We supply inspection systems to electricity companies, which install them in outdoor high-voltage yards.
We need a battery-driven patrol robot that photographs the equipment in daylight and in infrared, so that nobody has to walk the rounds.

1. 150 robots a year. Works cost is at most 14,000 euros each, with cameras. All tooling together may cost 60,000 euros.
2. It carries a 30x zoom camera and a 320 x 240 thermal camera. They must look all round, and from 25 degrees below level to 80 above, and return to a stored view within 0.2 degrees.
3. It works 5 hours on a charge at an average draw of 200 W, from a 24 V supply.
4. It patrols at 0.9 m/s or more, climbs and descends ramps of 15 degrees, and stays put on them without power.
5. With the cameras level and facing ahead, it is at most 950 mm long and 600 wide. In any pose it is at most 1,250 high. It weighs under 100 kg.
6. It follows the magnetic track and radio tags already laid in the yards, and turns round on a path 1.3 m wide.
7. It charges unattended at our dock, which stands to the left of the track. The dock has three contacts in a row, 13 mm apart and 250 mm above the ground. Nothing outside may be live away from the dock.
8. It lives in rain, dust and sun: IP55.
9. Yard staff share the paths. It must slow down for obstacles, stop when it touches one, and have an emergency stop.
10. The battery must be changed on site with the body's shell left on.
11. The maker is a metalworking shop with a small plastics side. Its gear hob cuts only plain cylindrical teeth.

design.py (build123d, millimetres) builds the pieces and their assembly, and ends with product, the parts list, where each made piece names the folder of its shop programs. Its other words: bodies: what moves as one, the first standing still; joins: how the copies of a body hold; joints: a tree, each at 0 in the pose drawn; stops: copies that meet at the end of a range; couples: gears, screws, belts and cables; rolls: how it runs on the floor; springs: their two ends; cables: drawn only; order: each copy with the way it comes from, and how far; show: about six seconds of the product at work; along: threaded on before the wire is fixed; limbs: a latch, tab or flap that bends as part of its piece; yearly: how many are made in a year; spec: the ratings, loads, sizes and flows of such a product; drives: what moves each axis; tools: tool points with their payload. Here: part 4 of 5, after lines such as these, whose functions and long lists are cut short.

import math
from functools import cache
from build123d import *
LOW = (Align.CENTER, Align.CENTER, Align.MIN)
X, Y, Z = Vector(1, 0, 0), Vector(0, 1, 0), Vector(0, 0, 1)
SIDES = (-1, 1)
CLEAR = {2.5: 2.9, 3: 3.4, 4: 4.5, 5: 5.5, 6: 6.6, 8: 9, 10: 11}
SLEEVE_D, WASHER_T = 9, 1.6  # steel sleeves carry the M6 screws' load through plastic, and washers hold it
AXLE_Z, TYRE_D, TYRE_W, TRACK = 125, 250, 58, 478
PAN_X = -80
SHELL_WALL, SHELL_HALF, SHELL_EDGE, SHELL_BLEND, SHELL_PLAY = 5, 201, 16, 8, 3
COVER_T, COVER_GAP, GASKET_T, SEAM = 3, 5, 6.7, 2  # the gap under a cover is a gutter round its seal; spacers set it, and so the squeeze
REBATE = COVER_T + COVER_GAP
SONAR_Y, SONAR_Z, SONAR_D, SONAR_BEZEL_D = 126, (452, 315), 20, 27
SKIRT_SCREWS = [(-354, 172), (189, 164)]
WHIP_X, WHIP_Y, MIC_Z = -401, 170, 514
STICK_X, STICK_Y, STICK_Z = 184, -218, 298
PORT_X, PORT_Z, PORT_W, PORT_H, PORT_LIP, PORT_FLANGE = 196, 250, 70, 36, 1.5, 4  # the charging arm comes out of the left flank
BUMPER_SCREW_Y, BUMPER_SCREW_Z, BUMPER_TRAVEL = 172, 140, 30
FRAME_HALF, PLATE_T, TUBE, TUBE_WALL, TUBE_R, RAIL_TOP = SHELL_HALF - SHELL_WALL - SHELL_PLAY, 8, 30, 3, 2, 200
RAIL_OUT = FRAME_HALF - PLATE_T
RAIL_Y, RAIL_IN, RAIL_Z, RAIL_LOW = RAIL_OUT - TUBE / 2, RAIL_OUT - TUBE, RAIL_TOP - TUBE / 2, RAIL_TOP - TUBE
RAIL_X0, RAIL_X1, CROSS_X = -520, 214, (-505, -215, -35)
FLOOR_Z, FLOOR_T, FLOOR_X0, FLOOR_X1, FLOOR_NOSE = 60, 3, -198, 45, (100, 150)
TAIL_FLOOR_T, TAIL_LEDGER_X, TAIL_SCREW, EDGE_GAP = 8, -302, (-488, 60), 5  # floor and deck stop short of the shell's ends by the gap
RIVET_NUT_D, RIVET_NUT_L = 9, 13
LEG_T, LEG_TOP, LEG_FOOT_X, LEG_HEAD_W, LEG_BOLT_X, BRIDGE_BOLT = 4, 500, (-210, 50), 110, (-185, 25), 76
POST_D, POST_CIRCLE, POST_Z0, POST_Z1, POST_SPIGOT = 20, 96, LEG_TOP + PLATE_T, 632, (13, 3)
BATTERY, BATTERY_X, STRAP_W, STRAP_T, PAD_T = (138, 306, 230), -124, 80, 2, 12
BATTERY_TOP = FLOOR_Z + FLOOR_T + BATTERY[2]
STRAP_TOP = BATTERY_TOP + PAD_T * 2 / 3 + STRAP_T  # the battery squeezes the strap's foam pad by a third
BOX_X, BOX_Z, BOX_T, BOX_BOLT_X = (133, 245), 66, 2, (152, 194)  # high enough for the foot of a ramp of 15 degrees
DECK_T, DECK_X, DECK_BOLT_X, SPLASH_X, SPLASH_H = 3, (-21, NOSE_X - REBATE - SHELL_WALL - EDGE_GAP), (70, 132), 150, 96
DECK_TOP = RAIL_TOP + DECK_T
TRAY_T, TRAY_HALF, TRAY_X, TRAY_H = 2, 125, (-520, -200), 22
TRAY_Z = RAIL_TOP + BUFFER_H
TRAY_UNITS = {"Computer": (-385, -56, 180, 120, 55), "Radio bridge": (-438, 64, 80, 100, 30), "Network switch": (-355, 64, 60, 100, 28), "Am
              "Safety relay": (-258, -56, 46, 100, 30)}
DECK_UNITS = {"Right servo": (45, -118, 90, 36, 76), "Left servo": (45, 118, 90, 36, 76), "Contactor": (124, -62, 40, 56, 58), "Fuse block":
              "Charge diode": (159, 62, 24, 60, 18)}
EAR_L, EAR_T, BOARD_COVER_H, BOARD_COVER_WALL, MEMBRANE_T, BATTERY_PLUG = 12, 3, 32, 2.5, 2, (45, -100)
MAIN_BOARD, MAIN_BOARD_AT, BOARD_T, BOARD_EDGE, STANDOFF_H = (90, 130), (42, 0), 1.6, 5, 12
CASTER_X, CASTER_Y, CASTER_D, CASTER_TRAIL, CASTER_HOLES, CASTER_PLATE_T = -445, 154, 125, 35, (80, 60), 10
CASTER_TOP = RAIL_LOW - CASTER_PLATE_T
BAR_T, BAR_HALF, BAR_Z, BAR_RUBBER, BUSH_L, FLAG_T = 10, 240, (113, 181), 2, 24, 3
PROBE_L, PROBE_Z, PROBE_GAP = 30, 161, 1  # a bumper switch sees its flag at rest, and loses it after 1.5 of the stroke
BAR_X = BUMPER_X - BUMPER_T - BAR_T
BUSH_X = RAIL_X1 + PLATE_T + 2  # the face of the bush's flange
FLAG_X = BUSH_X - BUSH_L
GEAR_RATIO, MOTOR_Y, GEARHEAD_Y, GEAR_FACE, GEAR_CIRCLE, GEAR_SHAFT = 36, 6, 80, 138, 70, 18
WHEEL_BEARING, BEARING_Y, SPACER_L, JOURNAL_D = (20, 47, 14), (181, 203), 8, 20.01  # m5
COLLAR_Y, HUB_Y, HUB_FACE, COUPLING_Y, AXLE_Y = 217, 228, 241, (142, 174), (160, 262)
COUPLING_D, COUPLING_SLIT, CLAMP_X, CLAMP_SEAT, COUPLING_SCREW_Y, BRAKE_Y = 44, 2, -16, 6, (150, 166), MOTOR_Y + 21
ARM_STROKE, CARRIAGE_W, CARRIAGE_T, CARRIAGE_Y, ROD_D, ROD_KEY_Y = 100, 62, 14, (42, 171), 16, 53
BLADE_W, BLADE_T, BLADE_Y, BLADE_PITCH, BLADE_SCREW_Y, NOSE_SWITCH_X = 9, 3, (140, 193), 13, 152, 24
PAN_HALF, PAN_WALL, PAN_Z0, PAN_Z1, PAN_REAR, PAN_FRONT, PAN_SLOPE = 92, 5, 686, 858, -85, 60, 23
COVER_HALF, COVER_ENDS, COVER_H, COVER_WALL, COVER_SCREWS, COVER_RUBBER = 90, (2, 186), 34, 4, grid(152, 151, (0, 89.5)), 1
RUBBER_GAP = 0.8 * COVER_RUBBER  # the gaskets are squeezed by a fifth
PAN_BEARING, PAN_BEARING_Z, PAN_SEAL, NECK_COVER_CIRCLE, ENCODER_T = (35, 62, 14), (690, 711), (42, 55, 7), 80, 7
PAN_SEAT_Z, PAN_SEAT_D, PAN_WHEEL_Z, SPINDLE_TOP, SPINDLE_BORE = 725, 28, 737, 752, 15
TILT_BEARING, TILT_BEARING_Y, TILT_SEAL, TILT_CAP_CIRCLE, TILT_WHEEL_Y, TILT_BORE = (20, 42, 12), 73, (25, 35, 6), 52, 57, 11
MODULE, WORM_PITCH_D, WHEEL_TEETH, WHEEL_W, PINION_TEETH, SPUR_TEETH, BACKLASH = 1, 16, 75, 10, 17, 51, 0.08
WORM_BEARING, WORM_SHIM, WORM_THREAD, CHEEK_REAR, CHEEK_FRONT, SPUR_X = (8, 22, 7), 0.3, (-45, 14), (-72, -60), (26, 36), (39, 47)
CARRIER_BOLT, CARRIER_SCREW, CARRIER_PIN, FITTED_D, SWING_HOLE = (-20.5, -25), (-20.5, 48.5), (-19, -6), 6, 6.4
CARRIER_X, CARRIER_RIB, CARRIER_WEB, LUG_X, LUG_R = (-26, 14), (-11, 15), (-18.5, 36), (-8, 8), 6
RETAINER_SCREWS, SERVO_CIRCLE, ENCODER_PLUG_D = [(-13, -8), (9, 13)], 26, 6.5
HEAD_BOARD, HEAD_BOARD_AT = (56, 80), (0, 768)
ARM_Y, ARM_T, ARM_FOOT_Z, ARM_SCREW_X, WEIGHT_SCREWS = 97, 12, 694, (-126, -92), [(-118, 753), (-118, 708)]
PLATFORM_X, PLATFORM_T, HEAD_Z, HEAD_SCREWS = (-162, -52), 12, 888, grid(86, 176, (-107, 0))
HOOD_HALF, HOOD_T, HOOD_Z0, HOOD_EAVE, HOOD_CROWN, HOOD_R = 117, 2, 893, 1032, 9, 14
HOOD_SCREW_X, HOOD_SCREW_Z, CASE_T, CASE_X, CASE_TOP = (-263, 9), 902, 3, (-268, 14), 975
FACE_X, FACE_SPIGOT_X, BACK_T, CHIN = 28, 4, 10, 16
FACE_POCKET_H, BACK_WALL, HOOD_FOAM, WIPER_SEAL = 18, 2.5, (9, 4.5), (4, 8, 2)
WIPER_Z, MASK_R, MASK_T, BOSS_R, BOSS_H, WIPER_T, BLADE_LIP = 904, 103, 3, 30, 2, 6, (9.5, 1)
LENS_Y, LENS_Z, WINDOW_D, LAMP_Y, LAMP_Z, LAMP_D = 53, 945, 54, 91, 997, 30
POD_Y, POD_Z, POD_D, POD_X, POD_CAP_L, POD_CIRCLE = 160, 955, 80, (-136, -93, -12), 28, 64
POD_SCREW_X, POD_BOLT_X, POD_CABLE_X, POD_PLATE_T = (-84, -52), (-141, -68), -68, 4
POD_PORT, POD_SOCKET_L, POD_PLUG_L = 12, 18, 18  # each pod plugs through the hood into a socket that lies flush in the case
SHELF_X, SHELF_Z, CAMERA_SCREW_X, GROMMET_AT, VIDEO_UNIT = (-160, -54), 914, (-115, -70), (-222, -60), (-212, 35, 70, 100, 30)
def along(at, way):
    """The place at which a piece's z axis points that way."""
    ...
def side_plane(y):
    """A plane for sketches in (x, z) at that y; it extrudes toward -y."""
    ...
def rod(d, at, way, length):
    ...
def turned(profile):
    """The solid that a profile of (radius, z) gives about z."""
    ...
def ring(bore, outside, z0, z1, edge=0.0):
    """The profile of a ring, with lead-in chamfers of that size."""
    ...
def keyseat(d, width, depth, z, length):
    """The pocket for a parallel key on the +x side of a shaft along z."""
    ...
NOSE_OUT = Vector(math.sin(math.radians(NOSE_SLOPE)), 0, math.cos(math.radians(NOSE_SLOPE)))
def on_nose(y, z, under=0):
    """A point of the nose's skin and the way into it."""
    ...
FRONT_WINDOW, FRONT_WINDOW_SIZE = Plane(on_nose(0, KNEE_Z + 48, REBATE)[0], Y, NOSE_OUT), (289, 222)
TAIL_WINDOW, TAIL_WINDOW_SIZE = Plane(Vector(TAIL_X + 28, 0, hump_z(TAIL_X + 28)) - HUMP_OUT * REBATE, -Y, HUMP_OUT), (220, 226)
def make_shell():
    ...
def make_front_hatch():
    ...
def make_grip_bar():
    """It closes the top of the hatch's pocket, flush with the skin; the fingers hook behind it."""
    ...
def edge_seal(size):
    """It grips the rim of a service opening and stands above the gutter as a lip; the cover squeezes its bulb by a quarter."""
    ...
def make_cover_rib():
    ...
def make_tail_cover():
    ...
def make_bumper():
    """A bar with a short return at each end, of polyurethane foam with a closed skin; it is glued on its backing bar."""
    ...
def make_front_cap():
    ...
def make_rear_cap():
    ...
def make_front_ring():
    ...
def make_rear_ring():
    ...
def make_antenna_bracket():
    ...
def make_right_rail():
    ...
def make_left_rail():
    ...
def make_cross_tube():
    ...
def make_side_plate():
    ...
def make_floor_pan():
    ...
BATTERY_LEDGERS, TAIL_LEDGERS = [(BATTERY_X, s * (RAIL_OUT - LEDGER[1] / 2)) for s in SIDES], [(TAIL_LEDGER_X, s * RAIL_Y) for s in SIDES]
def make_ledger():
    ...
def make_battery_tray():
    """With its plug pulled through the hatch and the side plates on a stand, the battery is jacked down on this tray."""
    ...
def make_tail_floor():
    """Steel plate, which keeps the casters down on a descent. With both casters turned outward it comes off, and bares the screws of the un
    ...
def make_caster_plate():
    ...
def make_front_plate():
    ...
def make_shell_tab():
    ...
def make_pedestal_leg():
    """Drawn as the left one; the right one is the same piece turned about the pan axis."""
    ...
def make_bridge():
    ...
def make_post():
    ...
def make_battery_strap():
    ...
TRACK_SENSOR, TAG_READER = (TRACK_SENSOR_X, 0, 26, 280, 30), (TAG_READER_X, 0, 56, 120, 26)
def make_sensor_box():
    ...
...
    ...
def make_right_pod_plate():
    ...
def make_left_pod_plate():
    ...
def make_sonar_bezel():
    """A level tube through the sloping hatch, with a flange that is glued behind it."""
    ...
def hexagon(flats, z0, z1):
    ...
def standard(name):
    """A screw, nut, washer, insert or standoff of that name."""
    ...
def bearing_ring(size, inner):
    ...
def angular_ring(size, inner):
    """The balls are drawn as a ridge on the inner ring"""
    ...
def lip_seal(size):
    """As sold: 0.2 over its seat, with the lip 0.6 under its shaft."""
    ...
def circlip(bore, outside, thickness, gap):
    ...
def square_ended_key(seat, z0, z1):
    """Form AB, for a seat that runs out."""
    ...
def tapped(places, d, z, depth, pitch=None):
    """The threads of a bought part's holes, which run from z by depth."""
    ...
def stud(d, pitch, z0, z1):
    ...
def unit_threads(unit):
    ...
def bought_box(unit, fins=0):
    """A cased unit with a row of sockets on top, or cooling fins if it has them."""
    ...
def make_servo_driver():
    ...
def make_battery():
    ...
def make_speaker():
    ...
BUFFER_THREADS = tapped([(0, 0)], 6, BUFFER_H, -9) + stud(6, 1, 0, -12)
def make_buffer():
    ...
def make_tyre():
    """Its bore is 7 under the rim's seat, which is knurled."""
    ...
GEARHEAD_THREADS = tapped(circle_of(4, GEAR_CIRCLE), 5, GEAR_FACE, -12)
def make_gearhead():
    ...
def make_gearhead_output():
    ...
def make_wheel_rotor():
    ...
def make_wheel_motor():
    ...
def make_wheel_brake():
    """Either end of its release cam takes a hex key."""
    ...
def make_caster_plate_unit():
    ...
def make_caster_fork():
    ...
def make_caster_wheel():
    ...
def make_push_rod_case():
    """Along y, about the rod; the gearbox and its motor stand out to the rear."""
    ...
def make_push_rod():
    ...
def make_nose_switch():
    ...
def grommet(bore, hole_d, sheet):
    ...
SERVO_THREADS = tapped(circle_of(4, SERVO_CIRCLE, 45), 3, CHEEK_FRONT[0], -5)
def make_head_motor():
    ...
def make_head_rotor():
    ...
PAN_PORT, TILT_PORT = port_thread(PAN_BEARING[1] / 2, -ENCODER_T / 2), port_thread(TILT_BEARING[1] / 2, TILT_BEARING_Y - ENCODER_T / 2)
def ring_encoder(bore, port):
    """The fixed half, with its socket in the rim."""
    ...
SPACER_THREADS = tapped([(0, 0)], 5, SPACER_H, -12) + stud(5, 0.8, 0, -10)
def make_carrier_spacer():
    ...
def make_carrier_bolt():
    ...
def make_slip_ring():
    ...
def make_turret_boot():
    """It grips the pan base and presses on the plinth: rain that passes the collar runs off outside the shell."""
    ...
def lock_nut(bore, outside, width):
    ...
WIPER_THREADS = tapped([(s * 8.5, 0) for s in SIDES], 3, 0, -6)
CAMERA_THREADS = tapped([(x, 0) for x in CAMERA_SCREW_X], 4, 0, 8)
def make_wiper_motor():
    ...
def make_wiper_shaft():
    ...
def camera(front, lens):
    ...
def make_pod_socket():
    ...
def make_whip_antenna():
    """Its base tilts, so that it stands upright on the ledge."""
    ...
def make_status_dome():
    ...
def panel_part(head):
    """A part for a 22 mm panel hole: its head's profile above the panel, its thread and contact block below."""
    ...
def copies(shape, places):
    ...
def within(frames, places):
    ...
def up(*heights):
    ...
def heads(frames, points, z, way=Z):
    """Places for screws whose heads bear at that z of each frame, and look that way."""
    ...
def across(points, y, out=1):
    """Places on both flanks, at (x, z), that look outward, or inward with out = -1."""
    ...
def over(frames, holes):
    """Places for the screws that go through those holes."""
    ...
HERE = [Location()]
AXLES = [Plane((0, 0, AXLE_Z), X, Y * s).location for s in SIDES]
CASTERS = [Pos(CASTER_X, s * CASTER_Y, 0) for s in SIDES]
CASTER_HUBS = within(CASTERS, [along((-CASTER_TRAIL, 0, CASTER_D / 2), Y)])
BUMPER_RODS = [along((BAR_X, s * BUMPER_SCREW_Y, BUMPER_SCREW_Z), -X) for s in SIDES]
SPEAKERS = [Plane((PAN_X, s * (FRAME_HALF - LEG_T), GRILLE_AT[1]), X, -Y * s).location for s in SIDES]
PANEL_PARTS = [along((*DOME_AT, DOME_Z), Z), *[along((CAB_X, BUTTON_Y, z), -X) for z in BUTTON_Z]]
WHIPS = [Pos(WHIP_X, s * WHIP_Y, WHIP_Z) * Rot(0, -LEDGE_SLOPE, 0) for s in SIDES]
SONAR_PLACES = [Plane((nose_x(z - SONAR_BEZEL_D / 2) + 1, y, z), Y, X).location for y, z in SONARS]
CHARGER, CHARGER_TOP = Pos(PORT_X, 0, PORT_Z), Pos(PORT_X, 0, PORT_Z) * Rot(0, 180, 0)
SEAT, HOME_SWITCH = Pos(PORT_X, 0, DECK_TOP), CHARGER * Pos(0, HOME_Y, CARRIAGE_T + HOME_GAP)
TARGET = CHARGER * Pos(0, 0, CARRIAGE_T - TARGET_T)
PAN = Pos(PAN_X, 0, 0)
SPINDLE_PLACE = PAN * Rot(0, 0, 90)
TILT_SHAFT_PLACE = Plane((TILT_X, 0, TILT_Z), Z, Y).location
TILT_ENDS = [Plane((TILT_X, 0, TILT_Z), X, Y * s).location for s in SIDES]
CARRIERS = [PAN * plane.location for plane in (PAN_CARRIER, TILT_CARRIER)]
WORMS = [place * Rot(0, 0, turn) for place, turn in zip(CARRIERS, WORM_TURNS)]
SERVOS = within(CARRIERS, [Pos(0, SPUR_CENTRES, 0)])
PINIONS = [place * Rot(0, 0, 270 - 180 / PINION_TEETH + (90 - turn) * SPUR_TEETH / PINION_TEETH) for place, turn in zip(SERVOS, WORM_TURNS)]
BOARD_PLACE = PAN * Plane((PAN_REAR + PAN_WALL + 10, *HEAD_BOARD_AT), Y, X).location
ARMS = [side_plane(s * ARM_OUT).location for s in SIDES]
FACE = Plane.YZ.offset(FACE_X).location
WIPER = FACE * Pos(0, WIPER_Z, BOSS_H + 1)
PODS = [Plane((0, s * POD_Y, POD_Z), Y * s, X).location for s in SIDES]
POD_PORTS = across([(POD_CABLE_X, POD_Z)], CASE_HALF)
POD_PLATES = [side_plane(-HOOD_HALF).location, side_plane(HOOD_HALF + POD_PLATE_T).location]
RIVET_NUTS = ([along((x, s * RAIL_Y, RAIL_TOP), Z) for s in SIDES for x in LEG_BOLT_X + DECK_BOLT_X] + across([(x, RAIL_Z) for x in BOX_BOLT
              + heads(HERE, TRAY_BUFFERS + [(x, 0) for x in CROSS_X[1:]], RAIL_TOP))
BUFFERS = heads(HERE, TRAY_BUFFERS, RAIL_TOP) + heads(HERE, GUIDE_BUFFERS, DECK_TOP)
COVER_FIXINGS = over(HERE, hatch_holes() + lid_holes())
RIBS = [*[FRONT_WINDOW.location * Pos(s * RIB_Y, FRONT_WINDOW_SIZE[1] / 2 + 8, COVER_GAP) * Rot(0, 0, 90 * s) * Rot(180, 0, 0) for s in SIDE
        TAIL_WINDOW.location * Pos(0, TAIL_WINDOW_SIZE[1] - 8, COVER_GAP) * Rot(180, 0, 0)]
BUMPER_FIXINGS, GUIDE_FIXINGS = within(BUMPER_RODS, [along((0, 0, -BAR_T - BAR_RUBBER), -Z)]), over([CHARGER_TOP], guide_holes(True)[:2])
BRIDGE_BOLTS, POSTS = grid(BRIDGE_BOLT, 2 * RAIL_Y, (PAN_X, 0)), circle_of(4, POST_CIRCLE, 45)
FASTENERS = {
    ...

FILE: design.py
    "Wiper set screw": ("ISO4026 M3x6", [WIPER * along((0, 7.5, WIPER_T / 2), Y)]),
    "Hood screw": ("ISO7380 M4x12", across([(x, HOOD_SCREW_Z) for x in HOOD_SCREW_X], HOOD_HALF)),
    "Pod screw": ("ISO10642 M4x10", across([(x, POD_Z) for x in POD_SCREW_X], HOOD_HALF, -1)),
    "Pod bolt": ("ISO4762 M5x12", across([(x, HOOD_SCREW_Z) for x in POD_BOLT_X], HOOD_HALF + POD_PLATE_T)),
    "Pod cap screw": ("ISO4762 M3x10", over(PODS, pod_cap_holes()[:3])),
    "Pod set screw": ("ISO4026 M4x10", within(PODS, [along((45.95, 0, POD_X[2] - 18), X)])),
}
BLACK = ("Bumper screw", "Bumper washer", "Shell screw", "Skirt screw", "Hood screw", "Pod bolt", "Duct screw", "Wheel bolt")


def fasteners(name):
    return copies(standard(FASTENERS[name][0]), FASTENERS[name][1])


def unit_at(unit, z, fins=0):
    return Pos(*unit[:2], z) * bought_box(unit, fins)


if __name__ == "__main__":
    assembly = Compound(children=[
        # frame
        Pos(0, -RAIL_Y, RAIL_Z) * make_right_rail(),  # Right rail-1
        Pos(0, RAIL_Y, RAIL_Z) * make_left_rail(),  # Left rail-1
        *copies(make_cross_tube(), [Pos(x, 0, RAIL_Z) * Rot(0, 0, 90) for x in CROSS_X]),  # Cross tube
        *copies(make_side_plate(), [side_plane(y).location for y in (-RAIL_OUT, FRAME_HALF)]),  # Side plate
        Location() * make_floor_pan(),  # Floor pan-1
        *copies(make_ledger(), heads(HERE, BATTERY_LEDGERS, FLOOR_Z + FLOOR_T) + heads(HERE, TAIL_LEDGERS, CASTER_TOP)),  # Ledger
        Pos(0, 0, CASTER_TOP - TAIL_FLOOR_T) * make_tail_floor(),  # Tail floor-1
        Pos(CASTER_X, 0, CASTER_TOP) * make_caster_plate(),  # Caster plate-1
        Plane.YZ.offset(RAIL_X1).location * make_front_plate(),  # Front plate-1
        *copies(make_shell_tab(), [side_plane(y).location * Pos(*at) for y in (-RAIL_OUT, FRAME_HALF) for at in SKIRT_SCREWS]),  # Shell tab
        *copies(turned(ring(6, RIVET_NUT_D, -RIVET_NUT_L, 0)), RIVET_NUTS),  # Rivet nut
        *copies(make_pedestal_leg(), [PAN * Rot(0, 0, 180) * PAN.inverse(), Location()]),  # Pedestal leg
        Pos(PAN_X, 0, LEG_TOP) * make_bridge(),  # Bridge-1
        *copies(make_post(), heads([PAN], POSTS, POST_Z0)),  # Post
        *copies(make_speaker(), SPEAKERS),  # Speaker
        # casters
        *copies(make_caster_plate_unit(), CASTERS),  # Caster top
        *copies(make_caster_fork(), CASTERS),  # Caster fork
        *copies(make_caster_wheel(), CASTER_HUBS),  # Caster wheel
        *copies(turned([(0, 15), (3, 15), (3, 23), (22, 23), (21, 26), (16, 28), (0, 29)]), within(CASTER_HUBS, [Rot(0, 0, 0), Rot(180, 0, 0)])),  # Caster cap
        # drive units
        *copies(make_axle_housing(), AXLES),  # Axle housing
        *copies(make_axle(), AXLES),  # Axle
        *copies(lip_seal((25, 40, 7)), within(AXLES, up(COLLAR_Y))),  # Axle seal
        *copies(bearing_ring(WHEEL_BEARING, True), within(AXLES, up(*BEARING_Y))),  # Wheel bearing inner
        *copies(bearing_ring(WHEEL_BEARING, False), within(AXLES, up(*BEARING_Y))),  # Wheel bearing outer
        *copies(make_inner_spacer(), within(AXLES, up(BEARING_Y[1] - SPACER_L))),  # Inner spacer
        *copies(make_outer_spacer(), within(AXLES, up(BEARING_Y[1] - SPACER_L))),  # Outer spacer
        *copies(lock_nut(20, 32, 6), within(AXLES, up(BEARING_Y[0] - 6))),  # Axle nut
        *copies(circlip(42, 49.5, 1.75, 10), within(AXLES, up(BEARING_Y[0] - 1.75))),  # Housing circlip
        *copies(square_ended_key(AXLE_KEYS[0], AXLE_Y[0] - 0.5, COUPLING_Y[1]), AXLES),  # Coupling key
        *copies(square_ended_key(AXLE_KEYS[1], HUB_Y, HUB_FACE - 0.5), AXLES),  # Hub key
        *copies(make_coupling(), AXLES),  # Coupling
        *copies(rod(11.4, (0, 0, 0), Z, 8), within(AXLES, [along((CLAMP_X, 26, y), Y) for y in COUPLING_SCREW_Y])),  # Housing plug
        *copies(make_gearhead(), AXLES),  # Gearhead
        *copies(make_gearhead_output(), AXLES),  # Gearhead output
        *copies(make_wheel_motor(), AXLES),  # Wheel motor
        *copies(make_wheel_rotor(), AXLES),  # Wheel rotor
        *copies(make_wheel_brake(), AXLES),  # Wheel brake
        *copies(turned([(0, MOTOR_Y), (28, MOTOR_Y), (28, MOTOR_Y + 10), (6, MOTOR_Y + 10), (6, MOTOR_Y + 2), (0, MOTOR_Y + 2)]), AXLES),  # Wheel encoder
        *copies(make_hub(), AXLES),  # Hub
        *copies(make_rim(), AXLES),  # Rim
        *copies(make_tyre(), AXLES),  # Tyre
        # bumper
        Location() * make_bumper(),  # Bumper-1
        Plane.YZ.offset(BAR_X).location * make_bumper_bar(),  # Bumper bar-1
        *copies(make_bumper_rod(), BUMPER_RODS),  # Bumper rod
        *copies(make_bumper_spring(), BUMPER_RODS),  # Bumper spring
        *copies(turned([(5, 0), (10, 0), (10, 2), (7.02, 2), (7.02, BUSH_L), (5, BUSH_L)]), within(BUMPER_RODS, up(BAR_X - BUSH_X))),  # Bumper bush
        *copies(make_bumper_flag(), [Plane((FLAG_X - FLAG_T, s * BUMPER_SCREW_Y, BUMPER_SCREW_Z), Y, X).location for s in SIDES]),  # Bumper flag
        *copies(turned(ring(SLEEVE_D, 13, -BAR_RUBBER, 0.4)), BUMPER_FIXINGS),  # Bumper cushion
        *copies(rod(12, (0, 0, 0), Z, PROBE_L), [along((FLAG_X + PROBE_GAP, s * BUMPER_SCREW_Y, PROBE_Z), X) for s in SIDES]),  # Bumper switch
        # supply, electronics and track sensors
        Pos(BATTERY_X, 0, FLOOR_Z + FLOOR_T) * make_battery(),  # Battery-1
        Pos(BATTERY_X + BATTERY_PLUG[0], BATTERY_PLUG[1], BATTERY_TOP) * Box(16.04, 36.04, 34, align=LOW),  # Battery plug-1
        Location() * make_battery_tray(),  # Battery tray-1
        Location() * make_battery_strap(),  # Battery strap-1
        Pos(BATTERY_X, 0, STRAP_TOP - STRAP_T - PAD_T) * Box(120, STRAP_W, PAD_T, align=LOW),  # Battery pad-1
        Location() * make_sensor_box(),  # Sensor box-1
        unit_at(TRACK_SENSOR, BOX_Z + BOX_T),  # Track sensor-1
        unit_at(TAG_READER, BOX_Z + BOX_T),  # Tag reader-1
        *copies(make_buffer(), BUFFERS),  # Buffer
        Location() * make_electronics_tray(),  # Electronics tray-1
        unit_at(TRAY_UNITS["Computer"], TRAY_Z + TRAY_T, 18),  # Computer-1
        unit_at(TRAY_UNITS["Radio bridge"], TRAY_Z + TRAY_T),  # Radio bridge-1
        unit_at(TRAY_UNITS["Network switch"], TRAY_Z + TRAY_T),  # Network switch-1
        unit_at(TRAY_UNITS["Amplifier"], TRAY_Z + TRAY_T),  # Amplifier-1
        unit_at(TRAY_UNITS["Safety relay"], TRAY_Z + TRAY_T),  # Safety relay-1
        Pos(0, 0, RAIL_TOP) * make_deck(),  # Deck-1
        *copies(grommet(18, 22, DECK_T), heads(HERE, DECK_WAYS, RAIL_TOP)),  # Deck grommet
        *copies(make_servo_driver(), [Pos(*DECK_UNITS[name][:2], DECK_TOP) for name in ("Right servo", "Left servo")]),  # Servo driver
        unit_at(DECK_UNITS["Contactor"], DECK_TOP),  # Contactor-1
        unit_at(DECK_UNITS["Fuse block"], DECK_TOP),  # Fuse block-1
        unit_at(DECK_UNITS["Charge diode"], DECK_TOP),  # Charge diode-1
        unit_at(DECK_UNITS["Converter"], DECK_TOP, 5),  # Converter-1
        Pos(*MAIN_BOARD_AT, RAIL_TOP + STANDOFF_H) * make_main_board(),  # Main board-1
        Pos(*MAIN_BOARD_AT, DECK_TOP) * make_board_gasket(),  # Board gasket-1
        Pos(*MAIN_BOARD_AT, DECK_TOP + RUBBER_GAP) * make_board_cover(),  # Board cover-1
        Pos(*MAIN_BOARD_AT, DECK_TOP + RUBBER_GAP + BOARD_COVER_H) * make_cable_membrane(),  # Cable membrane-1
        # charging arm
        SEAT * make_rod_seat(),  # Rod seat-1
        CHARGER * make_push_rod_case(),  # Push rod case-1
        CHARGER * make_push_rod(),  # Push rod-1
        CHARGER * Pos(0, ROD_KEY_Y, -2) * make_flat_key(),  # Flat key-1
        CHARGER * make_lower_carriage(),  # Lower carriage-1
        CHARGER_TOP * make_upper_carriage(),  # Upper carriage-1
        TARGET * make_home_target(),  # Home target-1
        *copies(make_contact_blade(), [CHARGER * Pos(x, 0, -BLADE_T) for x in BLADE_X]),  # Contact blade
        *copies(make_nose_switch(), [CHARGER * Pos(s * NOSE_SWITCH_X, 0, 0) for s in SIDES]),  # Nose switch
        CHARGER * make_lower_guide(),  # Lower guide-1
        CHARGER_TOP * make_upper_guide(),  # Upper guide-1
        HOME_SWITCH * rod(12, (0, 0, 0), Z, PROBE_L),  # Home switch-1
        CHARGER * side_plane(SHELL_HALF).location * make_port_grommet(),  # Port grommet-1
        CHARGER * side_plane(SHELL_HALF - SHELL_WALL - PORT_LIP).location * make_port_flap(),  # Port flap-1
        # shell and its fittings
        Location() * make_shell(),  # Shell-1
        Location() * make_front_hatch(),  # Front hatch-1
        Location() * make_grip_bar(),  # Grip bar-1
        Location() * make_tail_cover(),  # Tail cover-1
        FRONT_WINDOW.location * edge_seal(FRONT_WINDOW_SIZE),  # Hatch gasket-1
        TAIL_WINDOW.location * edge_seal(TAIL_WINDOW_SIZE),  # Tail gasket-1
        *copies(make_cover_rib(), RIBS),  # Cover rib
        *copies(turned(ring(CLEAR[5], 10, -REBATE, -COVER_T)), COVER_FIXINGS),  # Cover spacer
        *copies(turned(ring(5.1, 11, 0, 1)), COVER_FIXINGS),  # Cover washer
        *copies(make_sonar_bezel(), SONAR_PLACES),  # Sonar bezel
        *copies(rod(SONAR_D + 0.1, (0, 0, -0.5), -Z, 26), SONAR_PLACES),  # Sonar
        along(on_nose(0, MIC_Z)[0], NOSE_OUT) * turned([(0, -14), (6, -14), (6, 0), (13, 0), (12, 2.5), (0, 3)]),  # Talk microphone-1
        Location() * make_antenna_bracket(),  # Antenna bracket-1
        Pos(STICK_X, STICK_Y, STICK_Z) * turned([(0, -22), (4.5, -22), (4.5, 0), (6.5, 0), (6.5, 50), (4.2, 90), (3.8, 168), (2, 171), (0, 171)]),  # Stick antenna-1
        *copies(make_whip_antenna(), WHIPS),  # Whip antenna
        PANEL_PARTS[0] * panel_part([(26, 0), (26, 9), (0, 9)]),  # Lamp base-1
        PANEL_PARTS[0] * make_status_dome(),  # Status dome-1
        PANEL_PARTS[1] * panel_part([(15, 0), (15, 6), (9, 7), (9, 12), (20, 13), (19, 20), (0, 23)]),  # Stop button-1
        PANEL_PARTS[2] * panel_part([(15, 0), (15, 6), (9, 8), (0, 8)]),  # Main switch-1
        *copies(hexagon(27, 0, 5) - rod(22, (0, 0, 0), Z, 5), heads(PANEL_PARTS, [(0, 0)], -SHELL_WALL, -Z)),  # Panel nut
        Location() * make_front_ring(),  # Front ring-1
        Location() * make_rear_ring(),  # Rear ring-1
        Location() * make_front_cap(),  # Front cap-1
        Location() * make_rear_cap(),  # Rear cap-1
        # pan axis
        SPINDLE_PLACE * make_pan_base(),  # Pan base-1
        PAN * make_turret_boot(),  # Turret boot-1
        SPINDLE_PLACE * make_pan_spindle(),  # Pan spindle-1
        SPINDLE_PLACE * keyseat(*SPINDLE_KEY),  # Spindle key-1
        SPINDLE_PLACE * make_slip_ring(),  # Slip ring-1
        SPINDLE_PLACE * Pos(0, 0, PAN_WHEEL_Z) * make_pan_wheel(),  # Pan wheel-1
        PAN * Pos(0, 0, WHEEL_TOP) * lock_nut(25, 38, 7),  # Lock nut-1
        PAN * make_pan_housing(),  # Pan housing-1
        PAN * JOINT.location * make_cover_gasket(),  # Cover gasket-1
        PAN * COVER_SEAT.location * make_pan_cover(),  # Pan cover-1
        PAN * make_neck_cover(),  # Neck cover-1
        PAN * Pos(0, 0, PAN_Z0 - COVER_RUBBER) * make_neck_gasket(),  # Neck gasket-1
        PAN * Pos(0, 0, NECK_COVER_Z + 1.5) * lip_seal(PAN_SEAL),  # Pan seal-1
        *copies(bearing_ring(PAN_BEARING, True), within([PAN], up(*PAN_BEARING_Z))),  # Pan bearing inner
        *copies(bearing_ring(PAN_BEARING, False), within([PAN], up(*PAN_BEARING_Z))),  # Pan bearing outer
        PAN * Pos(0, 0, PAN_BEARING_Z[1]) * turned(ring(35, 43.5, -ENCODER_T, 0)),  # Pan encoder ring-1
        PAN * Pos(0, 0, PAN_BEARING_Z[1]) * ring_encoder(44.5, PAN_PORT),  # Pan encoder-1
        *copies(rod(ENCODER_PLUG_D - 0.1, (0, 0, 0), Z, 13) + rod(5, (0, 0, 0), -Z, 4), [PAN * along(at, X) for at in ENCODER_PORTS]),  # Encoder plug
        *copies(hexagon(5.5, -10, 0) - rod(3, (0, 0, 0), -Z, 10), heads([BOARD_PLACE], board_holes(HEAD_BOARD), 0)),  # Board spacer
        BOARD_PLACE * make_head_board(),  # Head board-1
        # the worm drives of pan and tilt
        *copies(make_worm_carrier(), CARRIERS),  # Worm carrier
        *copies(make_carrier_spacer(), heads(CARRIERS, [CARRIER_SCREW], LUG_X[1])),  # Carrier spacer
        *copies(make_carrier_bolt(), heads(CARRIERS, [CARRIER_BOLT], CHEEK_FRONT[1])),  # Carrier bolt
        *copies(circlip(18, CARRIER_GROOVE[0], 1, 4), within(CARRIERS, up(WORM_SEATS[0] - 1))),  # Worm circlip
        *copies(turned(ring(16, WORM_BEARING[1] - 0.1, -WORM_SHIM, 0)), within(CARRIERS, up(CHEEK_FRONT[1]))),  # Worm shim
        *copies(make_bearing_retainer(), within(CARRIERS, up(CHEEK_FRONT[1]))),  # Bearing retainer
        *copies(angular_ring(WORM_BEARING, True), within(CARRIERS, up(*WORM_SEATS))),  # Worm bearing inner
        *copies(angular_ring(WORM_BEARING, False), within(CARRIERS, up(*WORM_SEATS))),  # Worm bearing outer
        *copies(make_worm(), WORMS),  # Worm
        *copies(make_spur_gear(), WORMS),  # Spur gear
        *copies(make_pinion(), PINIONS),  # Pinion
        *copies(make_head_motor(), SERVOS),  # Head motor
        *copies(make_head_rotor(), PINIONS),  # Head rotor
        # tilt axis
        TILT_SHAFT_PLACE * make_tilt_shaft(),  # Tilt shaft-1
        TILT_ENDS[0] * turned(ring(4, TILT_BORE + 0.4, ARM_OUT - 17, ARM_OUT - 9)),  # Shaft grommet-1
        TILT_ENDS[1] * rod(TILT_BORE + 0.4, (0, 0, ARM_OUT - 8.5), Z, 8),  # Shaft plug-1
        TILT_SHAFT_PLACE * Pos(0, 0, TILT_WHEEL_Y) * make_tilt_wheel(),  # Tilt wheel-1
        *copies(bearing_ring(TILT_BEARING, True), within(TILT_ENDS, up(TILT_BEARING_Y))),  # Tilt bearing inner
        *copies(bearing_ring(TILT_BEARING, False), within(TILT_ENDS, up(TILT_BEARING_Y))),  # Tilt bearing outer
        TILT_ENDS[0] * turned(ring(20.04, 27, TILT_SHOULDER[-1] + 0.5, TILT_BEARING_Y)),  # Tilt encoder ring-1
        TILT_ENDS[0] * ring_encoder(28, TILT_PORT),  # Tilt encoder-1
        *copies(make_tilt_cap(), TILT_ENDS),  # Tilt cap
        *copies(lip_seal(TILT_SEAL), within(TILT_ENDS, up(PAN_HALF + 1 - TILT_SEAL[2]))),  # Tilt seal
        *copies(make_cap_gasket(), within(TILT_ENDS, up(PAN_HALF))),  # Cap gasket
        *copies(make_tilt_sleeve(), TILT_ENDS),  # Tilt sleeve
        *copies(Solid.make_torus(10.5, 0.5), within(TILT_ENDS, up(ARM_Y - SLEEVE_GROOVE[1] / 2))),  # Sleeve O-ring

        *copies(keyseat(20, 5, 3, 0, 10), within([TILT_SHAFT_PLACE], up(*[key[3] for key in TILT_KEYS]))),  # Arm key
        ARMS[0] * make_right_arm(),  # Right arm-1
        ARMS[1] * make_left_arm(),  # Left arm-1
        *copies(make_counterweight(), [side_plane(y).location for y in (-ARM_Y, ARM_Y + ARM_T / 2)]),  # Counterweight
        ARMS[0] * make_cable_duct(),  # Cable duct-1
        Pos(0, 0, HEAD_Z - PLATFORM_T) * make_platform(),  # Platform-1
        # camera head
        Location() * make_camera_case(),  # Camera case-1
        Location() * make_camera_shelf(),  # Camera shelf-1
        Location() * make_back_plate(),  # Back plate-1
        Location() * make_face_plate(),  # Face plate-1
        *copies(make_hood_seal(), [Pos(x + 0.5, 0, 0) for x in (CASE_X[0], FACE_SPIGOT_X)]),  # Hood seal
        Location() * make_hood(),  # Hood-1
        FACE * Pos(0, 0, -MASK_T) * make_mask(),  # Mask-1
        FACE * Pos(-LENS_Y, LENS_Z, 0) * rod(WINDOW_D, (0, 0, 0), -Z, MASK_T),  # Glass window-1
        FACE * Pos(LENS_Y, LENS_Z, 0) * rod(WINDOW_D, (0, 0, 0), -Z, MASK_T),  # Germanium window-1
        *copies(turned([(0, -30), (14.9, -30), (14.9, 0), (19, 0), (19, 1.5), (15, 2), (11, 0.5), (0, 2)]), heads([FACE], [(s * LAMP_Y, LAMP_Z) for s in SIDES], 0)),  # Face lamp
        Pos(0, -LENS_Y, SHELF_Z) * camera(-22, 46),  # Zoom camera-1
        Pos(0, LENS_Y, SHELF_Z) * camera(-50, 44),  # Thermal camera-1
        unit_at(VIDEO_UNIT, CASE_FLOOR),  # Video server-1
        Pos(*GROMMET_AT, HEAD_Z) * grommet(4, 12, CASE_T),  # Grommet-1
        *copies(make_pod_socket(), POD_PORTS),  # Pod socket
        *copies(turned([(0, -9.5), (3.4, -9.5), (4, -8.5), (4, 0.5), (4.5, 0.5), (4.5, POD_PLUG_L), (0, POD_PLUG_L)]), POD_PORTS),  # Pod plug
        *copies(turned(ring(8.8, POD_PORT + 0.3, POD_PLUG_L - 12, POD_PLUG_L)), POD_PORTS),  # Pod grommet
        FACE * Pos(0, WIPER_Z, FACE_SPIGOT_X - FACE_X) * make_wiper_motor(),  # Wiper motor-1
        FACE * Pos(0, WIPER_Z, FACE_SPIGOT_X - FACE_X) * make_wiper_shaft(),  # Wiper shaft-1
        FACE * Pos(0, WIPER_Z, 0) * turned(ring(WIPER_SEAL[0] - 0.3, WIPER_SEAL[1] + 0.1, -WIPER_SEAL[2], 0)),  # Wiper seal-1
        WIPER * make_wiper_arm(),  # Wiper arm-1
        WIPER * Pos(-(MASK_R + BOSS_R) / 2, 3.5, WIPER_T - BLADE_LIP[0] / 2) * Rot(-90, 0, 0) * make_wiper_blade(),  # Wiper blade-1
        *copies(make_pod(), PODS),  # Pod
        *copies(make_pod_cap(), PODS),  # Pod cap
        POD_PLATES[0] * make_right_pod_plate(),  # Right pod plate-1
        POD_PLATES[1] * make_left_pod_plate(),  # Left pod plate-1
        PODS[0] * turned([(0, POD_RIM - 36), (24.9, POD_RIM - 36), (24.9, POD_RIM - 3), (27, POD_RIM - 3), (27, POD_RIM), (0, POD_RIM)]),  # Pod microphone-1
        PODS[1] * turned([(0, POD_RIM - 36), (24.9, POD_RIM - 36), (24.9, POD_RIM - 3), (21, POD_RIM - 3), (6, POD_RIM - 18), (0, POD_RIM - 18)]),  # Pod lamp-1
        PODS[1] * rod(54, (0, 0, POD_RIM), -Z, 3),  # Pod glass-1
        # fasteners
        *fasteners("Caster bolt"),  # Caster bolt
        *fasteners("Gearhead screw"),  # Gearhead screw
        *fasteners("Flange screw"),  # Flange screw
        *fasteners("Coupling screw"),  # Coupling screw
        *fasteners("Hub washer"),  # Hub washer
        *fasteners("Hub nut"),  # Hub nut
        *fasteners("Wheel bolt"),  # Wheel bolt
        *fasteners("Switch nut"),  # Switch nut
        *fasteners("Bumper washer"),  # Bumper washer
        *fasteners("Bumper screw"),  # Bumper screw
        *fasteners("Flag screw"),  # Flag screw
        *fasteners("Sensor screw"),  # Sensor screw
        *fasteners("Box screw"),  # Box screw
        *fasteners("Battery screw"),  # Battery screw
        *fasteners("Tail floor screw"),  # Tail floor screw
        *fasteners("Strap screw"),  # Strap screw
        *fasteners("Tray unit screw"),  # Tray unit screw
        *fasteners("Tray screw"),  # Tray screw
        *fasteners("Deck unit screw"),  # Deck unit screw
        *fasteners("Ear nut"),  # Ear nut
        *fasteners("Servo screw"),  # Servo screw
        *fasteners("Board cover screw"),  # Board cover screw
        *fasteners("Deck screw"),  # Deck screw
        *fasteners("Deck nut"),  # Deck nut
        *fasteners("Standoff"),  # Standoff
        *fasteners("Main board screw"),  # Main board screw
        *fasteners("Seat screw"),  # Seat screw
        *fasteners("Seat bolt"),  # Seat bolt
        *fasteners("Carriage screw"),  # Carriage screw
        *fasteners("Blade screw"),  # Blade screw
        *fasteners("Target screw"),  # Target screw
        *fasteners("Guide bolt"),  # Guide bolt
        *fasteners("Guide washer"),  # Guide washer
        *fasteners("Guide sleeve"),  # Guide sleeve
        *fasteners("Guide screw"),  # Guide screw
        *fasteners("Home switch nut"),  # Home switch nut
        *fasteners("Leg nut"),  # Leg nut
        *fasteners("Speaker screw"),  # Speaker screw
        *fasteners("Leg screw"),  # Leg screw
        *fasteners("Bridge screw"),  # Bridge screw
        *fasteners("Post screw"),  # Post screw
        *fasteners("Base bolt"),  # Base bolt
        *fasteners("Shell screw"),  # Shell screw
        *fasteners("Shell washer"),  # Shell washer
        *fasteners("Shell sleeve"),  # Shell sleeve
        *fasteners("Bumper sleeve"),  # Bumper sleeve
        *fasteners("Skirt screw"),  # Skirt screw
        *fasteners("Cover insert"),  # Cover insert
        *fasteners("Cover screw"),  # Cover screw
        *fasteners("Cap screw"),  # Cap screw
        *fasteners("Bracket insert"),  # Bracket insert
        *fasteners("Bracket screw"),  # Bracket screw
        *fasteners("Antenna nut"),  # Antenna nut
        *fasteners("Microphone nut"),  # Microphone nut
        *fasteners("Spindle screw"),  # Spindle screw
        *fasteners("Slip ring screw"),  # Slip ring screw
        *fasteners("Neck screw"),  # Neck screw
        *fasteners("Carrier pin"),  # Carrier pin
        *fasteners("Carrier washer"),  # Carrier washer
        *fasteners("Carrier screw"),  # Carrier screw
        *fasteners("Retainer screw"),  # Retainer screw
        *fasteners("Motor screw"),  # Motor screw
        *fasteners("Gear set screw"),  # Gear set screw
        *fasteners("Pinion set screw"),  # Pinion set screw
        *fasteners("Spacer screw"),  # Spacer screw
        *fasteners("Head board screw"),  # Head board screw
        *fasteners("Tilt pin"),  # Tilt pin
        *fasteners("Tilt cap screw"),  # Tilt cap screw
        *fasteners("Pan cover screw"),  # Pan cover screw
        *fasteners("Arm set screw"),  # Arm set screw
        *fasteners("Weight screw"),  # Weight screw
        *fasteners("Arm screw"),  # Arm screw
        *fasteners("Duct screw"),  # Duct screw
        *fasteners("Case screw"),  # Case screw
        *fasteners("Case nut"),  # Case nut
        *fasteners("Camera screw"),  # Camera screw
        *fasteners("Video screw"),  # Video screw
        *fasteners("End screw"),  # End screw
        *fasteners("Wiper screw"),  # Wiper screw
        *fasteners("Wiper set screw"),  # Wiper set screw
        *fasteners("Hood screw"),  # Hood screw
        *fasteners("Pod screw"),  # Pod screw
        *fasteners("Pod bolt"),  # Pod bolt
        *fasteners("Pod cap screw"),  # Pod cap screw
        *fasteners("Pod set screw"),  # Pod set screw
    ])


# ---------------------------------------------------------------- the product
ALUMINIUM, SHEET, CAST, STEEL, ACETAL = "aluminium 6061-T6", "aluminium 5052-H32", "aluminium A356", "steel C45", "acetal (POM)"
WHITE, WHITE_PLASTIC, GREY = "#eeeeea paint", "#eeeeea plastic", "light grey paint"
MADE = [  # material, finish, pieces
    (ALUMINIUM, WHITE, "Right rail, Left rail, Cross tube, Side plate, Ledger, Caster plate, Front plate, Shell tab, Rim, Pan base, Neck cover, Tilt cap, Right arm, Left arm, Cable duct, Platform, "
                       "Back plate, Face plate, Pod, Pod cap, Right pod plate, Left pod plate"),
    (ALUMINIUM, "aluminium", "Bridge, Post, Axle housing, Outer spacer, Rod seat, Worm carrier, Wiper arm, Cover rib"),
    (ALUMINIUM, "black paint", "Bumper bar"),
    (SHEET, WHITE, "Floor pan, Battery tray, Camera case, Hood"),
    (SHEET, GREY, "Sensor box"),
    (SHEET, "aluminium", "Pedestal leg, Deck, Electronics tray, Camera shelf"),
    (SHEET, "black paint", "Mask"),
    (CAST, WHITE, "Pan housing, Pan cover"),
    (STEEL, "zinc steel", "Axle, Hub, Coupling, Inner spacer, Pan spindle, Tilt shaft, Tilt sleeve, Pinion"),
    ("case-hardening steel 16MnCr5", "steel", "Worm"),
    ("mild steel S235", "zinc steel", "Bumper flag, Home target, Battery strap, Flat key, Bearing retainer"),
    ("mild steel S235", WHITE, "Counterweight"),
    ("mild steel S235", GREY, "Tail floor"),
    ("stainless steel 303", "stainless steel", "Bumper rod"),
    ("stainless spring steel 301", "stainless steel", "Bumper spring"),
    ("brass C360", "brass", "Spur gear"),
    ("copper", "nickel", "Contact blade"),
    (ACETAL, "black plastic", "Lower carriage, Upper carriage"),
    (ACETAL, "white plastic", "Lower guide, Upper guide"),
    ("HDPE", WHITE_PLASTIC, "Shell"),
    ("ASA", WHITE_PLASTIC, "Front hatch, Tail cover"),
    ("ASA", WHITE, "Front cap, Rear cap"),
    ("ASA", "#9c1420 paint", "Front ring, Rear ring"),
    ("PA12", WHITE, "Antenna bracket, Sonar bezel, Grip bar"),
    ("PA12", GREY, "Board cover"),
    ("foam", WHITE_PLASTIC, "Bumper"),
    ("rubber EPDM", "black rubber", "Wiper blade, Board gasket, Cable membrane, Port flap"),
    ("rubber EPDM", "light grey rubber", "Cover gasket, Neck gasket, Cap gasket"),
    ("FR4", "green", "Main board, Head board"),
]
GEAR_MOTOR = f"planetary gearbox {GEAR_RATIO}:1 with brushless servo motor 24 V 200 W 3000 rpm, spring brake 0.5 N m with hand release, and 1000-line encoder, IP65"
HEAD_MOTOR, WIPER_MOTOR = "coreless DC servo motor 36 mm 24 V 35 W, 0.13 N m at 2 A, with encoder", "gear motor 25 mm 12 V 4 W 20 rpm with encoder and long shaft"
CASTER, PUSH_ROD = "swivel castor 125 mm, plate 100 x 80, sealed races", "electric push rod 24 V 20 W, 150 N, stroke 100, with end switches"
PAN_ENCODER, TILT_ENCODER, BEACON = "absolute ring encoder 35 x 62 x 7, 17 bit, 5 V", "absolute ring encoder 20 x 42 x 7, 17 bit, 5 V", "dome status lamp 24 V 2 W, green, M22"
PAN_BALLS, WORM_BALLS = "sealed ball bearing 6007-2RS, 35 x 62 x 14", "angular contact ball bearing 708 A, 8 x 22 x 7"
PROBE = "short inductive switch M12, range 2 mm, 24 V PNP 200 mA, normally open, IP67"


def bought(name, finish, material, grams=None, threads=None):
    return {"bought": name, "finish": finish, "material": material, **({"grams": grams} if grams else {}), **({"threads": threads} if threads else {})}


def boxed(name, unit, grams, finish="dark grey paint"):
    return bought(name, finish, "aluminium", grams, unit_threads(unit))


PANEL_THREAD = stud(22, 1.5, 0, -16)
BOUGHT = {
    "Rivet nut": bought("flush rivet nut M6", "zinc steel", "steel", 4, tapped([(0, 0)], 6, 0, -RIVET_NUT_L)),
    "Speaker": bought("weatherproof speaker 100 mm 8 ohm 15 W with water-shedding membrane", "light grey plastic", "plastic", 380),
    "Caster top": bought(CASTER, "zinc steel", "steel", 420), "Caster fork": bought(CASTER, "#0c3f94 plastic", "steel", 480),
    "Caster wheel": bought(CASTER, "#14181f plastic", "polyurethane", 420), "Caster cap": bought(CASTER, "#5b9fbd plastic", "plastic", 8),
    "Axle seal": bought("lip seal 25 x 40 x 7", "black rubber", "rubber NBR", 8), "Pan seal": bought("lip seal 42 x 55 x 7", "black rubber", "rubber NBR", 11),
    "Tilt seal": bought("lip seal 25 x 35 x 6", "black rubber", "rubber NBR", 5), "Wiper seal": bought("lip seal 4 x 8 x 2", "black rubber", "rubber NBR"),
    **{f"{name} bearing {side}": {"bought": f"BEARING {number}"} for name, number in (("Wheel", 6204), ("Tilt", 6004)) for side in ("inner", "outer")},
    "Worm bearing inner": bought(WORM_BALLS, "steel", "steel", 4), "Worm bearing outer": bought(WORM_BALLS, "steel", "steel", 8),
    **{name: bought(f"throated bronze worm wheel, module {MODULE}, {WHEEL_TEETH} teeth, for a one-start worm of {WORM_PITCH_D}, {hub}", "bronze", "phosphor bronze")
       for name, hub in (("Pan wheel", f"bore {PAN_SEAT_D} H7 with keyway"), ("Tilt wheel", "bore 20 H7 with pin hole"))},
    "Worm shim": bought("shim ring DIN 988 16 x 22 x 0.3", "steel", "steel"), "Sleeve O-ring": {"bought": "ORING 20x1"},
    "Carrier spacer": bought("hexagon spacer M5 x 18 with stud", "zinc steel", "steel", 7, SPACER_THREADS),
    "Carrier bolt": bought("fitted socket screw ISO 7379 6 x 30, M5", "blackened steel", "steel", 10, stud(5, 0.8, -30, -39.5)),
    "Encoder plug": bought("screwed cable plug M5 x 0.5, four poles", "nickel", "brass", 3, stud(5, 0.5, 0, -4)),
    "Pan bearing inner": bought(PAN_BALLS, "steel", "steel", 50), "Pan bearing outer": bought(PAN_BALLS, "steel", "steel", 105),
    "Axle nut": bought("shaft lock nut KM4, M20 x 1", "steel", "steel", 19, tapped([(0, 0)], 20, 0, 6, 1)),
    **{name: {**bought(f"circlip DIN 472 {size}", "blackened steel", "spring steel"), "flexible": True} for name, size in (("Housing circlip", 47), ("Worm circlip", 22))},
    "Bumper cushion": bought("rubber washer 9 x 13 x 2.4", "black rubber", "rubber EPDM"),
    **{name: bought(f"parallel key DIN 6885 {size}", "steel", "steel") for name, size in
       (("Coupling key", "AB 6 x 6 x 14"), ("Hub key", "AB 6 x 6 x 12"), ("Spindle key", "A 6 x 6 x 12"), ("Arm key", "A 5 x 5 x 10"))},
    "Gearhead": bought(GEAR_MOTOR, "aluminium", "steel", 1050, GEARHEAD_THREADS), "Gearhead output": bought(GEAR_MOTOR, "steel", "steel", 420),
    "Wheel motor": bought(GEAR_MOTOR, "black paint", "steel", 950), "Wheel rotor": bought(GEAR_MOTOR, "steel", "steel", 380),
    "Wheel brake": bought(GEAR_MOTOR, "zinc steel", "steel", 520), "Wheel encoder": bought(GEAR_MOTOR, "black plastic", "plastic", 50),
    "Tyre": bought("solid press-on tyre 250 x 58 for a 152 rim", "black rubber", "rubber NR", 1700),
    "Bumper bush": bought("flanged sintered bronze bush 10 x 14 x 24", "bronze", "bronze"),
    **dict.fromkeys(("Bumper switch", "Home switch"), bought(PROBE, "nickel", "brass", 25, stud(12, 1, 0, PROBE_L))),
    "Battery": bought("sealed lithium iron phosphate battery 25.6 V 50 Ah, IP65, with protection board and thermistor", "#23508c plastic", "plastic", 15000),
    "Battery plug": bought("sealed two-pole battery plug 50 A", "red plastic", "plastic", 45),
    **dict.fromkeys(("Hatch gasket", "Tail gasket"), bought("push-on EPDM edge seal for a wall of 5, with a soft sponge bulb, joined to a ring", "black foam", "foam")),
    "Cover spacer": bought("round ABS spacer 5.5 x 10 x 5", "white plastic", "ABS"),
    "Port grommet": bought("oblong grommet 70 x 36 for a wall of 5", "light grey rubber", "rubber EPDM"),
    "Battery pad": bought("self-adhesive EPDM foam pad 120 x 80 x 12", "black foam", "foam"),
    "Hood seal": bought("self-adhesive EPDM foam tape 9 x 4.5", "black foam", "foam"),
    "Turret boot": bought("rubber pipe flashing for a 120 pipe", "black rubber", "rubber EPDM"),
    **dict.fromkeys(("Shaft plug", "Housing plug"), bought("rubber plug 11 x 8", "light grey rubber", "rubber EPDM")),
    "Track sensor": boxed("magnetic track sensor, seven pick-ups, 24 V 2 W, IP67", TRACK_SENSOR, 450, "black plastic"),
    "Tag reader": boxed("RFID tag reader 24 V 2 W, IP67", TAG_READER, 250, "black plastic"),
    "Buffer": bought("rubber buffer 25 x 20, M6 stud and M6 socket", "black rubber", "steel", 25, BUFFER_THREADS),
    "Computer": boxed("passively cooled computer 15 to 36 V 25 W, six serial ports, sound in and out, IP65", TRAY_UNITS["Computer"], 1700),
    "Radio bridge": boxed("wireless bridge 802.11n 12 V 8 W, IP65", TRAY_UNITS["Radio bridge"], 350, "white plastic"),
    "Network switch": boxed("network switch, five ports, 12 V 3 W, IP65", TRAY_UNITS["Network switch"], 280, "blue paint"),
    "Amplifier": boxed("audio amplifier 12 V 2 x 10 W, IP65", TRAY_UNITS["Amplifier"], 160, "black paint"),
    "Safety relay": boxed("emergency stop relay 24 V 2 W, two channels, with an instant contact and one delayed 0.7 s, IP65", TRAY_UNITS["Safety relay"], 220, "yellow plastic"),
    "Servo driver": bought("servo driver 24 V, 12 A rated, 30 A peak, with logic supply, brake output, and inputs for quick stop, forward limit, slow speed and brake release, IP65",
                           "black paint", "aluminium", 420),
    "Contactor": boxed("sealed two-pole DC contactor 24 V coil 2 W, 80 A, IP67", DECK_UNITS["Contactor"], 330, "black plastic"),
    "Fuse block": boxed("sealed fuse block with a minus bar and blade fuses of 30, 15, 10, 10 and 5 A, IP66", DECK_UNITS["Fuse block"], 110, "red plastic"),
    "Charge diode": boxed("ideal diode module 60 V 20 A, potted", DECK_UNITS["Charge diode"], 40, "black plastic"),
    "Converter": boxed("isolated converter 24 V to 12 V 5 A, IP67", DECK_UNITS["Converter"], 190, "aluminium"),
    "Push rod case": bought(PUSH_ROD, "aluminium", "aluminium", 750), "Push rod": bought(PUSH_ROD, "stainless steel", "stainless steel", 150),
    "Nose switch": bought("sealed plunger limit switch 24 V 1 A", "black plastic", "plastic", 3),
    "Sonar": bought("ultrasonic sensor 20 mm, 10 to 30 V, RS-485 and a switching output", "#dfe1e4 plastic", "plastic", 15),
    "Talk microphone": bought("weatherproof panel microphone M12", "black plastic", "plastic", 10, stud(12, 1, 0, -14)),
    "Cover washer": bought("sealing washer 5 x 11 x 1", "light grey rubber", "rubber EPDM"),
    "Stick antenna": bought("stick antenna 2.4 GHz", "black plastic", "plastic", 25),
    "Whip antenna": bought("whip antenna with tilting bulkhead base M12", "black plastic", "steel", 70, stud(12, 1, 0, -14)),
    "Lamp base": bought(BEACON, "black plastic", "plastic", 35, PANEL_THREAD), "Status dome": bought(BEACON, "#78c06c plastic", "PC", 15),
    "Stop button": bought("latching emergency stop button 22 mm, two contacts normally closed, IP65", "red plastic", "plastic", 50, PANEL_THREAD),
    "Main switch": bought("key switch 22 mm, 24 V, off, on and tow, IP65", "black plastic", "plastic", 50, PANEL_THREAD),
    "Panel nut": bought("panel nut M22 x 1.5", "black plastic", "plastic", 3, tapped([(0, 0)], 22, 0, 5, 1.5)),
    "Slip ring": bought("capsule slip ring 22 mm, three ways of 10 A, two of 2 A and Ethernet", "black plastic", "plastic", 45),
    "Lock nut": bought("shaft lock nut KM5, M25 x 1.5", "steel", "steel", 28, tapped([(0, 0)], 25, 0, 7, 1.5)),
    "Pan encoder": bought(PAN_ENCODER, "black paint", "aluminium", 30, PAN_PORT), "Pan encoder ring": bought(PAN_ENCODER, "steel", "steel", 25),
    "Tilt encoder": bought(TILT_ENCODER, "black paint", "aluminium", 15, TILT_PORT), "Tilt encoder ring": bought(TILT_ENCODER, "steel", "steel", 12),
    "Board spacer": bought("hexagon spacer M3 x 10", "brass", "brass", 2, tapped([(0, 0)], 3, 0, -10)),
    "Head motor": bought(HEAD_MOTOR, "black paint", "steel", 300, SERVO_THREADS), "Head rotor": bought(HEAD_MOTOR, "steel", "steel", 90),
    "Glass window": bought("coated glass window 54 x 3", "#1b2230 plastic", "glass", 17), "Germanium window": bought("coated germanium window 54 x 3", "#2a1d22 plastic", "germanium", 36),
    "Face lamp": bought("LED spot lamp 30 mm 12 V 3 W", "#5d6063 paint", "aluminium", 45),
    "Zoom camera": bought("1080p block camera, 30 x zoom, 12 V 5 W", "black paint", "aluminium", 420, CAMERA_THREADS),
    "Thermal camera": bought("thermal camera 320 x 240, 12 V 4 W", "dark grey paint", "aluminium", 520, CAMERA_THREADS),
    "Video server": boxed("video server with 12 V converter and outputs for lamps and wiper, 24 V 6 W", VIDEO_UNIT, 240),
    "Deck grommet": bought("membrane grommet 22 x 18", "black rubber", "rubber EPDM"),  # the membrane that closes round the cables is not drawn
    **{name: bought(f"grommet {size}", "black rubber", "rubber EPDM") for name, size in
       (("Grommet", "12 x 4"), ("Pod grommet", "sleeve 12 x 9 x 12"), ("Shaft grommet", "sleeve 11 x 4 x 8"))},
    "Wiper motor": bought(WIPER_MOTOR, "steel", "steel", 90, WIPER_THREADS), "Wiper shaft": bought(WIPER_MOTOR, "steel", "steel", 6),
    "Pod socket": bought("sealed push-in panel socket M12 x 1, four poles", "nickel", "brass", 12, stud(POD_PORT, 1, 0, -CASE_T)),
    "Pod plug": bought("sealed push-in plug 9 mm, four poles", "nickel", "brass", 8),
    "Pod microphone": bought("directional microphone 50 mm with mesh, 12 V", "#4a3a2c plastic", "plastic", 70),
    "Pod lamp": bought("LED flood lamp 50 mm 12 V 5 W", "aluminium", "aluminium", 90), "Pod glass": bought("glass window 54 x 3", "#8b8f94 plastic", "glass", 17),
}
PIECES = {name: {"folder": name.lower().replace(" ", "_"), "material": material, "finish": finish} for material, finish, names in MADE for name in names.split(", ")}
PIECES |= BOUGHT | {name: {"bought": kind, "finish": "blackened steel" if name in BLACK else "stainless steel"} for name, (kind, _) in FASTENERS.items()}
PIECES["Shell washer"] = bought("wide washer ISO 7093, 6.4 x 18 x 1.6", WHITE, "stainless steel")
PIECES["Axle"]["threads"] = stud(12, 1.75, HUB_FACE + 2.15, AXLE_Y[1]) + stud(20, 1, COUPLING_Y[1], BEARING_Y[0] - 1.5)
PIECES["Pan spindle"]["threads"] = stud(25, 1.5, WHEEL_TOP + 1.65, SPINDLE_TOP)


def nth(names, *numbers):
    """Those copies of each piece named; the first if no number is given."""
    return [f"{name}-{k}" for name in names.split(", ") for k in numbers or (1,)]


def every(names):
    return [f"{name}-{k + 1}" for name in names.split(", ") for k in range(len(FASTENERS[name][1]))]


def share(name, k):
    """The first or the second half of a fastener's copies: those of the right or left side, or of pan or tilt."""
    half = len(FASTENERS[name][1]) // 2
    return every(name)[(k - 1) * half:k * half]


def put(names, way=None, travel=None):
    names = nth(names) if isinstance(names, str) else names
    return {"put": names, **({"from": list(way), "travel": travel} if way is not None else {})}


def led(names, *moves):
    return {"put": names, "path": [list(move) for move in moves]}


def drive_in(names, travel=None):
    """Steps for fasteners, each along its own axis; those that point the same way share a step."""
    steps = {}
    for name in every(names) if isinstance(names, str) else names:
        piece, number = name.rsplit("-", 1)
        kind, places = FASTENERS[piece]
        way = tuple(round(v, 4) + 0.0 for v in places[int(number) - 1].z_axis.direction)
        length = float(kind.split("x")[1]) if "x" in kind else 6
        steps.setdefault((way, travel or length + 8), []).append(name)
    return [put(group, way, length) for (way, length), group in steps.items()]


def group(name, steps, way, travel):
    return [{"group": name, "steps": steps}, put(["@" + name], way, travel)]


SIDE = ((1, -1, "right"), (2, 1, "left"))
BODIES = {"chassis": []}
JOINTS, JOINS, COUPLES, DRIVES = [], [], [], []
for k, s, side in SIDE:
    BODIES[f"{side} wheel"] = (nth("Axle, Inner spacer, Axle nut, Coupling key, Hub key, Coupling, Gearhead output, Hub, Hub washer, Hub nut, Rim, Tyre", k)
                               + nth("Wheel bearing inner", 2 * k - 1, 2 * k) + share("Wheel bolt", k) + share("Coupling screw", k))
    BODIES[f"{side} rotor"] = nth("Wheel rotor", k)
    BODIES[f"{side} swivel"] = nth("Caster fork", k) + nth("Caster cap", 2 * k - 1, 2 * k)
    BODIES[f"{side} caster"] = nth("Caster wheel", k)
    JOINTS += [{"name": f"{side} wheel", "type": "hinge", "on": "chassis", "moves": f"{side} wheel", "at": [0, s * TRACK / 2, AXLE_Z], "axis": [0, 1, 0]},
               {"name": f"{side} rotor", "type": "hinge", "on": "chassis", "moves": f"{side} rotor", "at": [0, s * GEARHEAD_Y, AXLE_Z], "axis": [0, 1, 0]},
               {"name": f"{side} swivel", "type": "hinge", "on": "chassis", "moves": f"{side} swivel", "at": [CASTER_X, s * CASTER_Y, CASTER_TOP - 13], "axis": [0, 0, 1]},
               {"name": f"{side} caster", "type": "hinge", "on": f"{side} swivel", "moves": f"{side} caster", "at": [CASTER_X - CASTER_TRAIL, s * CASTER_Y, CASTER_D / 2], "axis": [0, 1, 0]}]
    COUPLES.append({"follows": f"{side} rotor", "drive": f"{side} wheel", "ratio": GEAR_RATIO, "between": nth("Wheel rotor, Gearhead output", k), "unit": True})
    DRIVES.append({"joint": f"{side} wheel", "by": nth("Wheel motor, Wheel rotor", k), "rated": 20, "peak": 40, "speed": 500, "brake": True})  # 0.64 N m x 36 x 0.9; 1.09 m/s
    JOINS += [[f"Tyre-{k}", f"Rim-{k}", "press"], [f"Axle seal-{k}", f"Axle housing-{k}", "press"], [f"Bumper bush-{k}", "Front plate-1", "press"]]
    JOINS += [[f"Coupling-{k}", shaft, "clamp"] for shaft in nth("Axle, Gearhead output", k)] + [[plug, f"Axle housing-{k}", "press"] for plug in nth("Housing plug", 2 * k - 1, 2 * k)]
    # The inner rings that turn under load are pressed; the others are sliding fits, held from end to end by shoulders, spacers, clips and caps.
    JOINS += [[f"{name} bearing inner-{j}", f"{shaft}-{k}", "press"] for j in (2 * k - 1, 2 * k) for name, shaft in (("Wheel", "Axle"), ("Worm", "Worm"))]
    JOINS += [[f"Carrier pin-{k}", "Pan housing-1", "press"], [f"Tilt seal-{k}", f"Tilt cap-{k}", "press"], [f"Face lamp-{k}", "Face plate-1", "glue"]]
    JOINS += [[f"Pod grommet-{k}", other, "press"] for other in nth("Pod, Pod plug", k)]
    JOINS += [[cap, f"Caster fork-{k}", "press"] for cap in nth("Caster cap", 2 * k - 1, 2 * k)]
    rail_ = f"{side.capitalize()} rail-1"
    JOINS += [[rail_, other, "weld"] for other in nth("Cross tube", 1, 2, 3) + nth("Side plate", k) + nth("Shell tab", 2 * k - 1, 2 * k) + nth("Ledger", k + 2) + nth("Caster plate, Front plate")]
    JOINS += [[other, f"Side plate-{k}", "weld"] for other in ("Floor pan-1", f"Ledger-{k}")]
    JOINS += [[nut, rail_, "crimp"] for nut in nth("Rivet nut", *range(4 * k - 3, 4 * k + 1), 7 + 2 * k, 8 + 2 * k)]
    JOINS += [[nut, f"Pedestal leg-{k}", "press"] for nut in nth("Leg nut", *range(4 * k - 3, 4 * k + 1), 8 + k, 10 + k)]
JOINS += [[f"Rivet nut-{nut}", f"Cross tube-{k}", "crimp"] for nut, k in zip(range(13, 19), (1, 1, 2, 2, 2, 3))]
JOINS += [[nut, "Deck-1", "press"] for nut in every("Deck nut, Ear nut, Standoff")] + [[nut, "Camera case-1", "press"] for nut in every("Case nut")]
JOINS += [[insert, "Shell-1", "press"] for insert in every("Cover insert")] + [[insert, "Antenna bracket-1", "press"] for insert in every("Bracket insert")]
JOINS += [[f"Sonar bezel-{k}", other, "glue"] for k in (1, 2, 3, 4) for other in ("Front hatch-1", f"Sonar-{k}")]
JOINS += [[piece, cover, "glue"] for cover, spacers, ribs in (("Front hatch-1", (1, 2, 3, 4), (1, 2)), ("Tail cover-1", (5, 6, 7, 8), (3,)))
          for piece in nth("Cover spacer", *spacers) + nth("Cover rib", *ribs)]
JOINS += [["Pod glass-1", "Pod-2", "glue"], ["Hood seal-2", "Face plate-1", "glue"]]
# The pins of tilt wheel and carriers are m6 in reamed holes, and are drawn at their nominal size
JOINS += [[*nth(pair), how] for pair, how in (
    ("Battery pad, Battery strap", "glue"), ("Stick antenna, Antenna bracket", "glue"), ("Hatch gasket, Shell", "press"), ("Tail gasket, Shell", "press"), ("Pan seal, Neck cover", "press"),
    ("Tilt pin, Tilt wheel", "press"), ("Tilt encoder ring, Tilt shaft", "glue"), ("Mask, Face plate", "glue"), ("Glass window, Face plate", "glue"),
    ("Germanium window, Face plate", "glue"), ("Wiper blade, Wiper arm", "glue"), ("Hood seal, Back plate", "glue"), ("Wiper seal, Face plate", "press"), ("Turret boot, Pan base", "press"),
    ("Shaft grommet, Tilt shaft", "press"), ("Shaft plug, Tilt shaft", "press"), ("Port grommet, Shell", "press"), ("Bumper, Bumper bar", "glue"), ("Cable membrane, Board cover", "glue"),
    ("Battery plug, Battery", "press"), ("Grip bar, Front hatch", "glue"), ("Port flap, Port grommet", "glue"))]
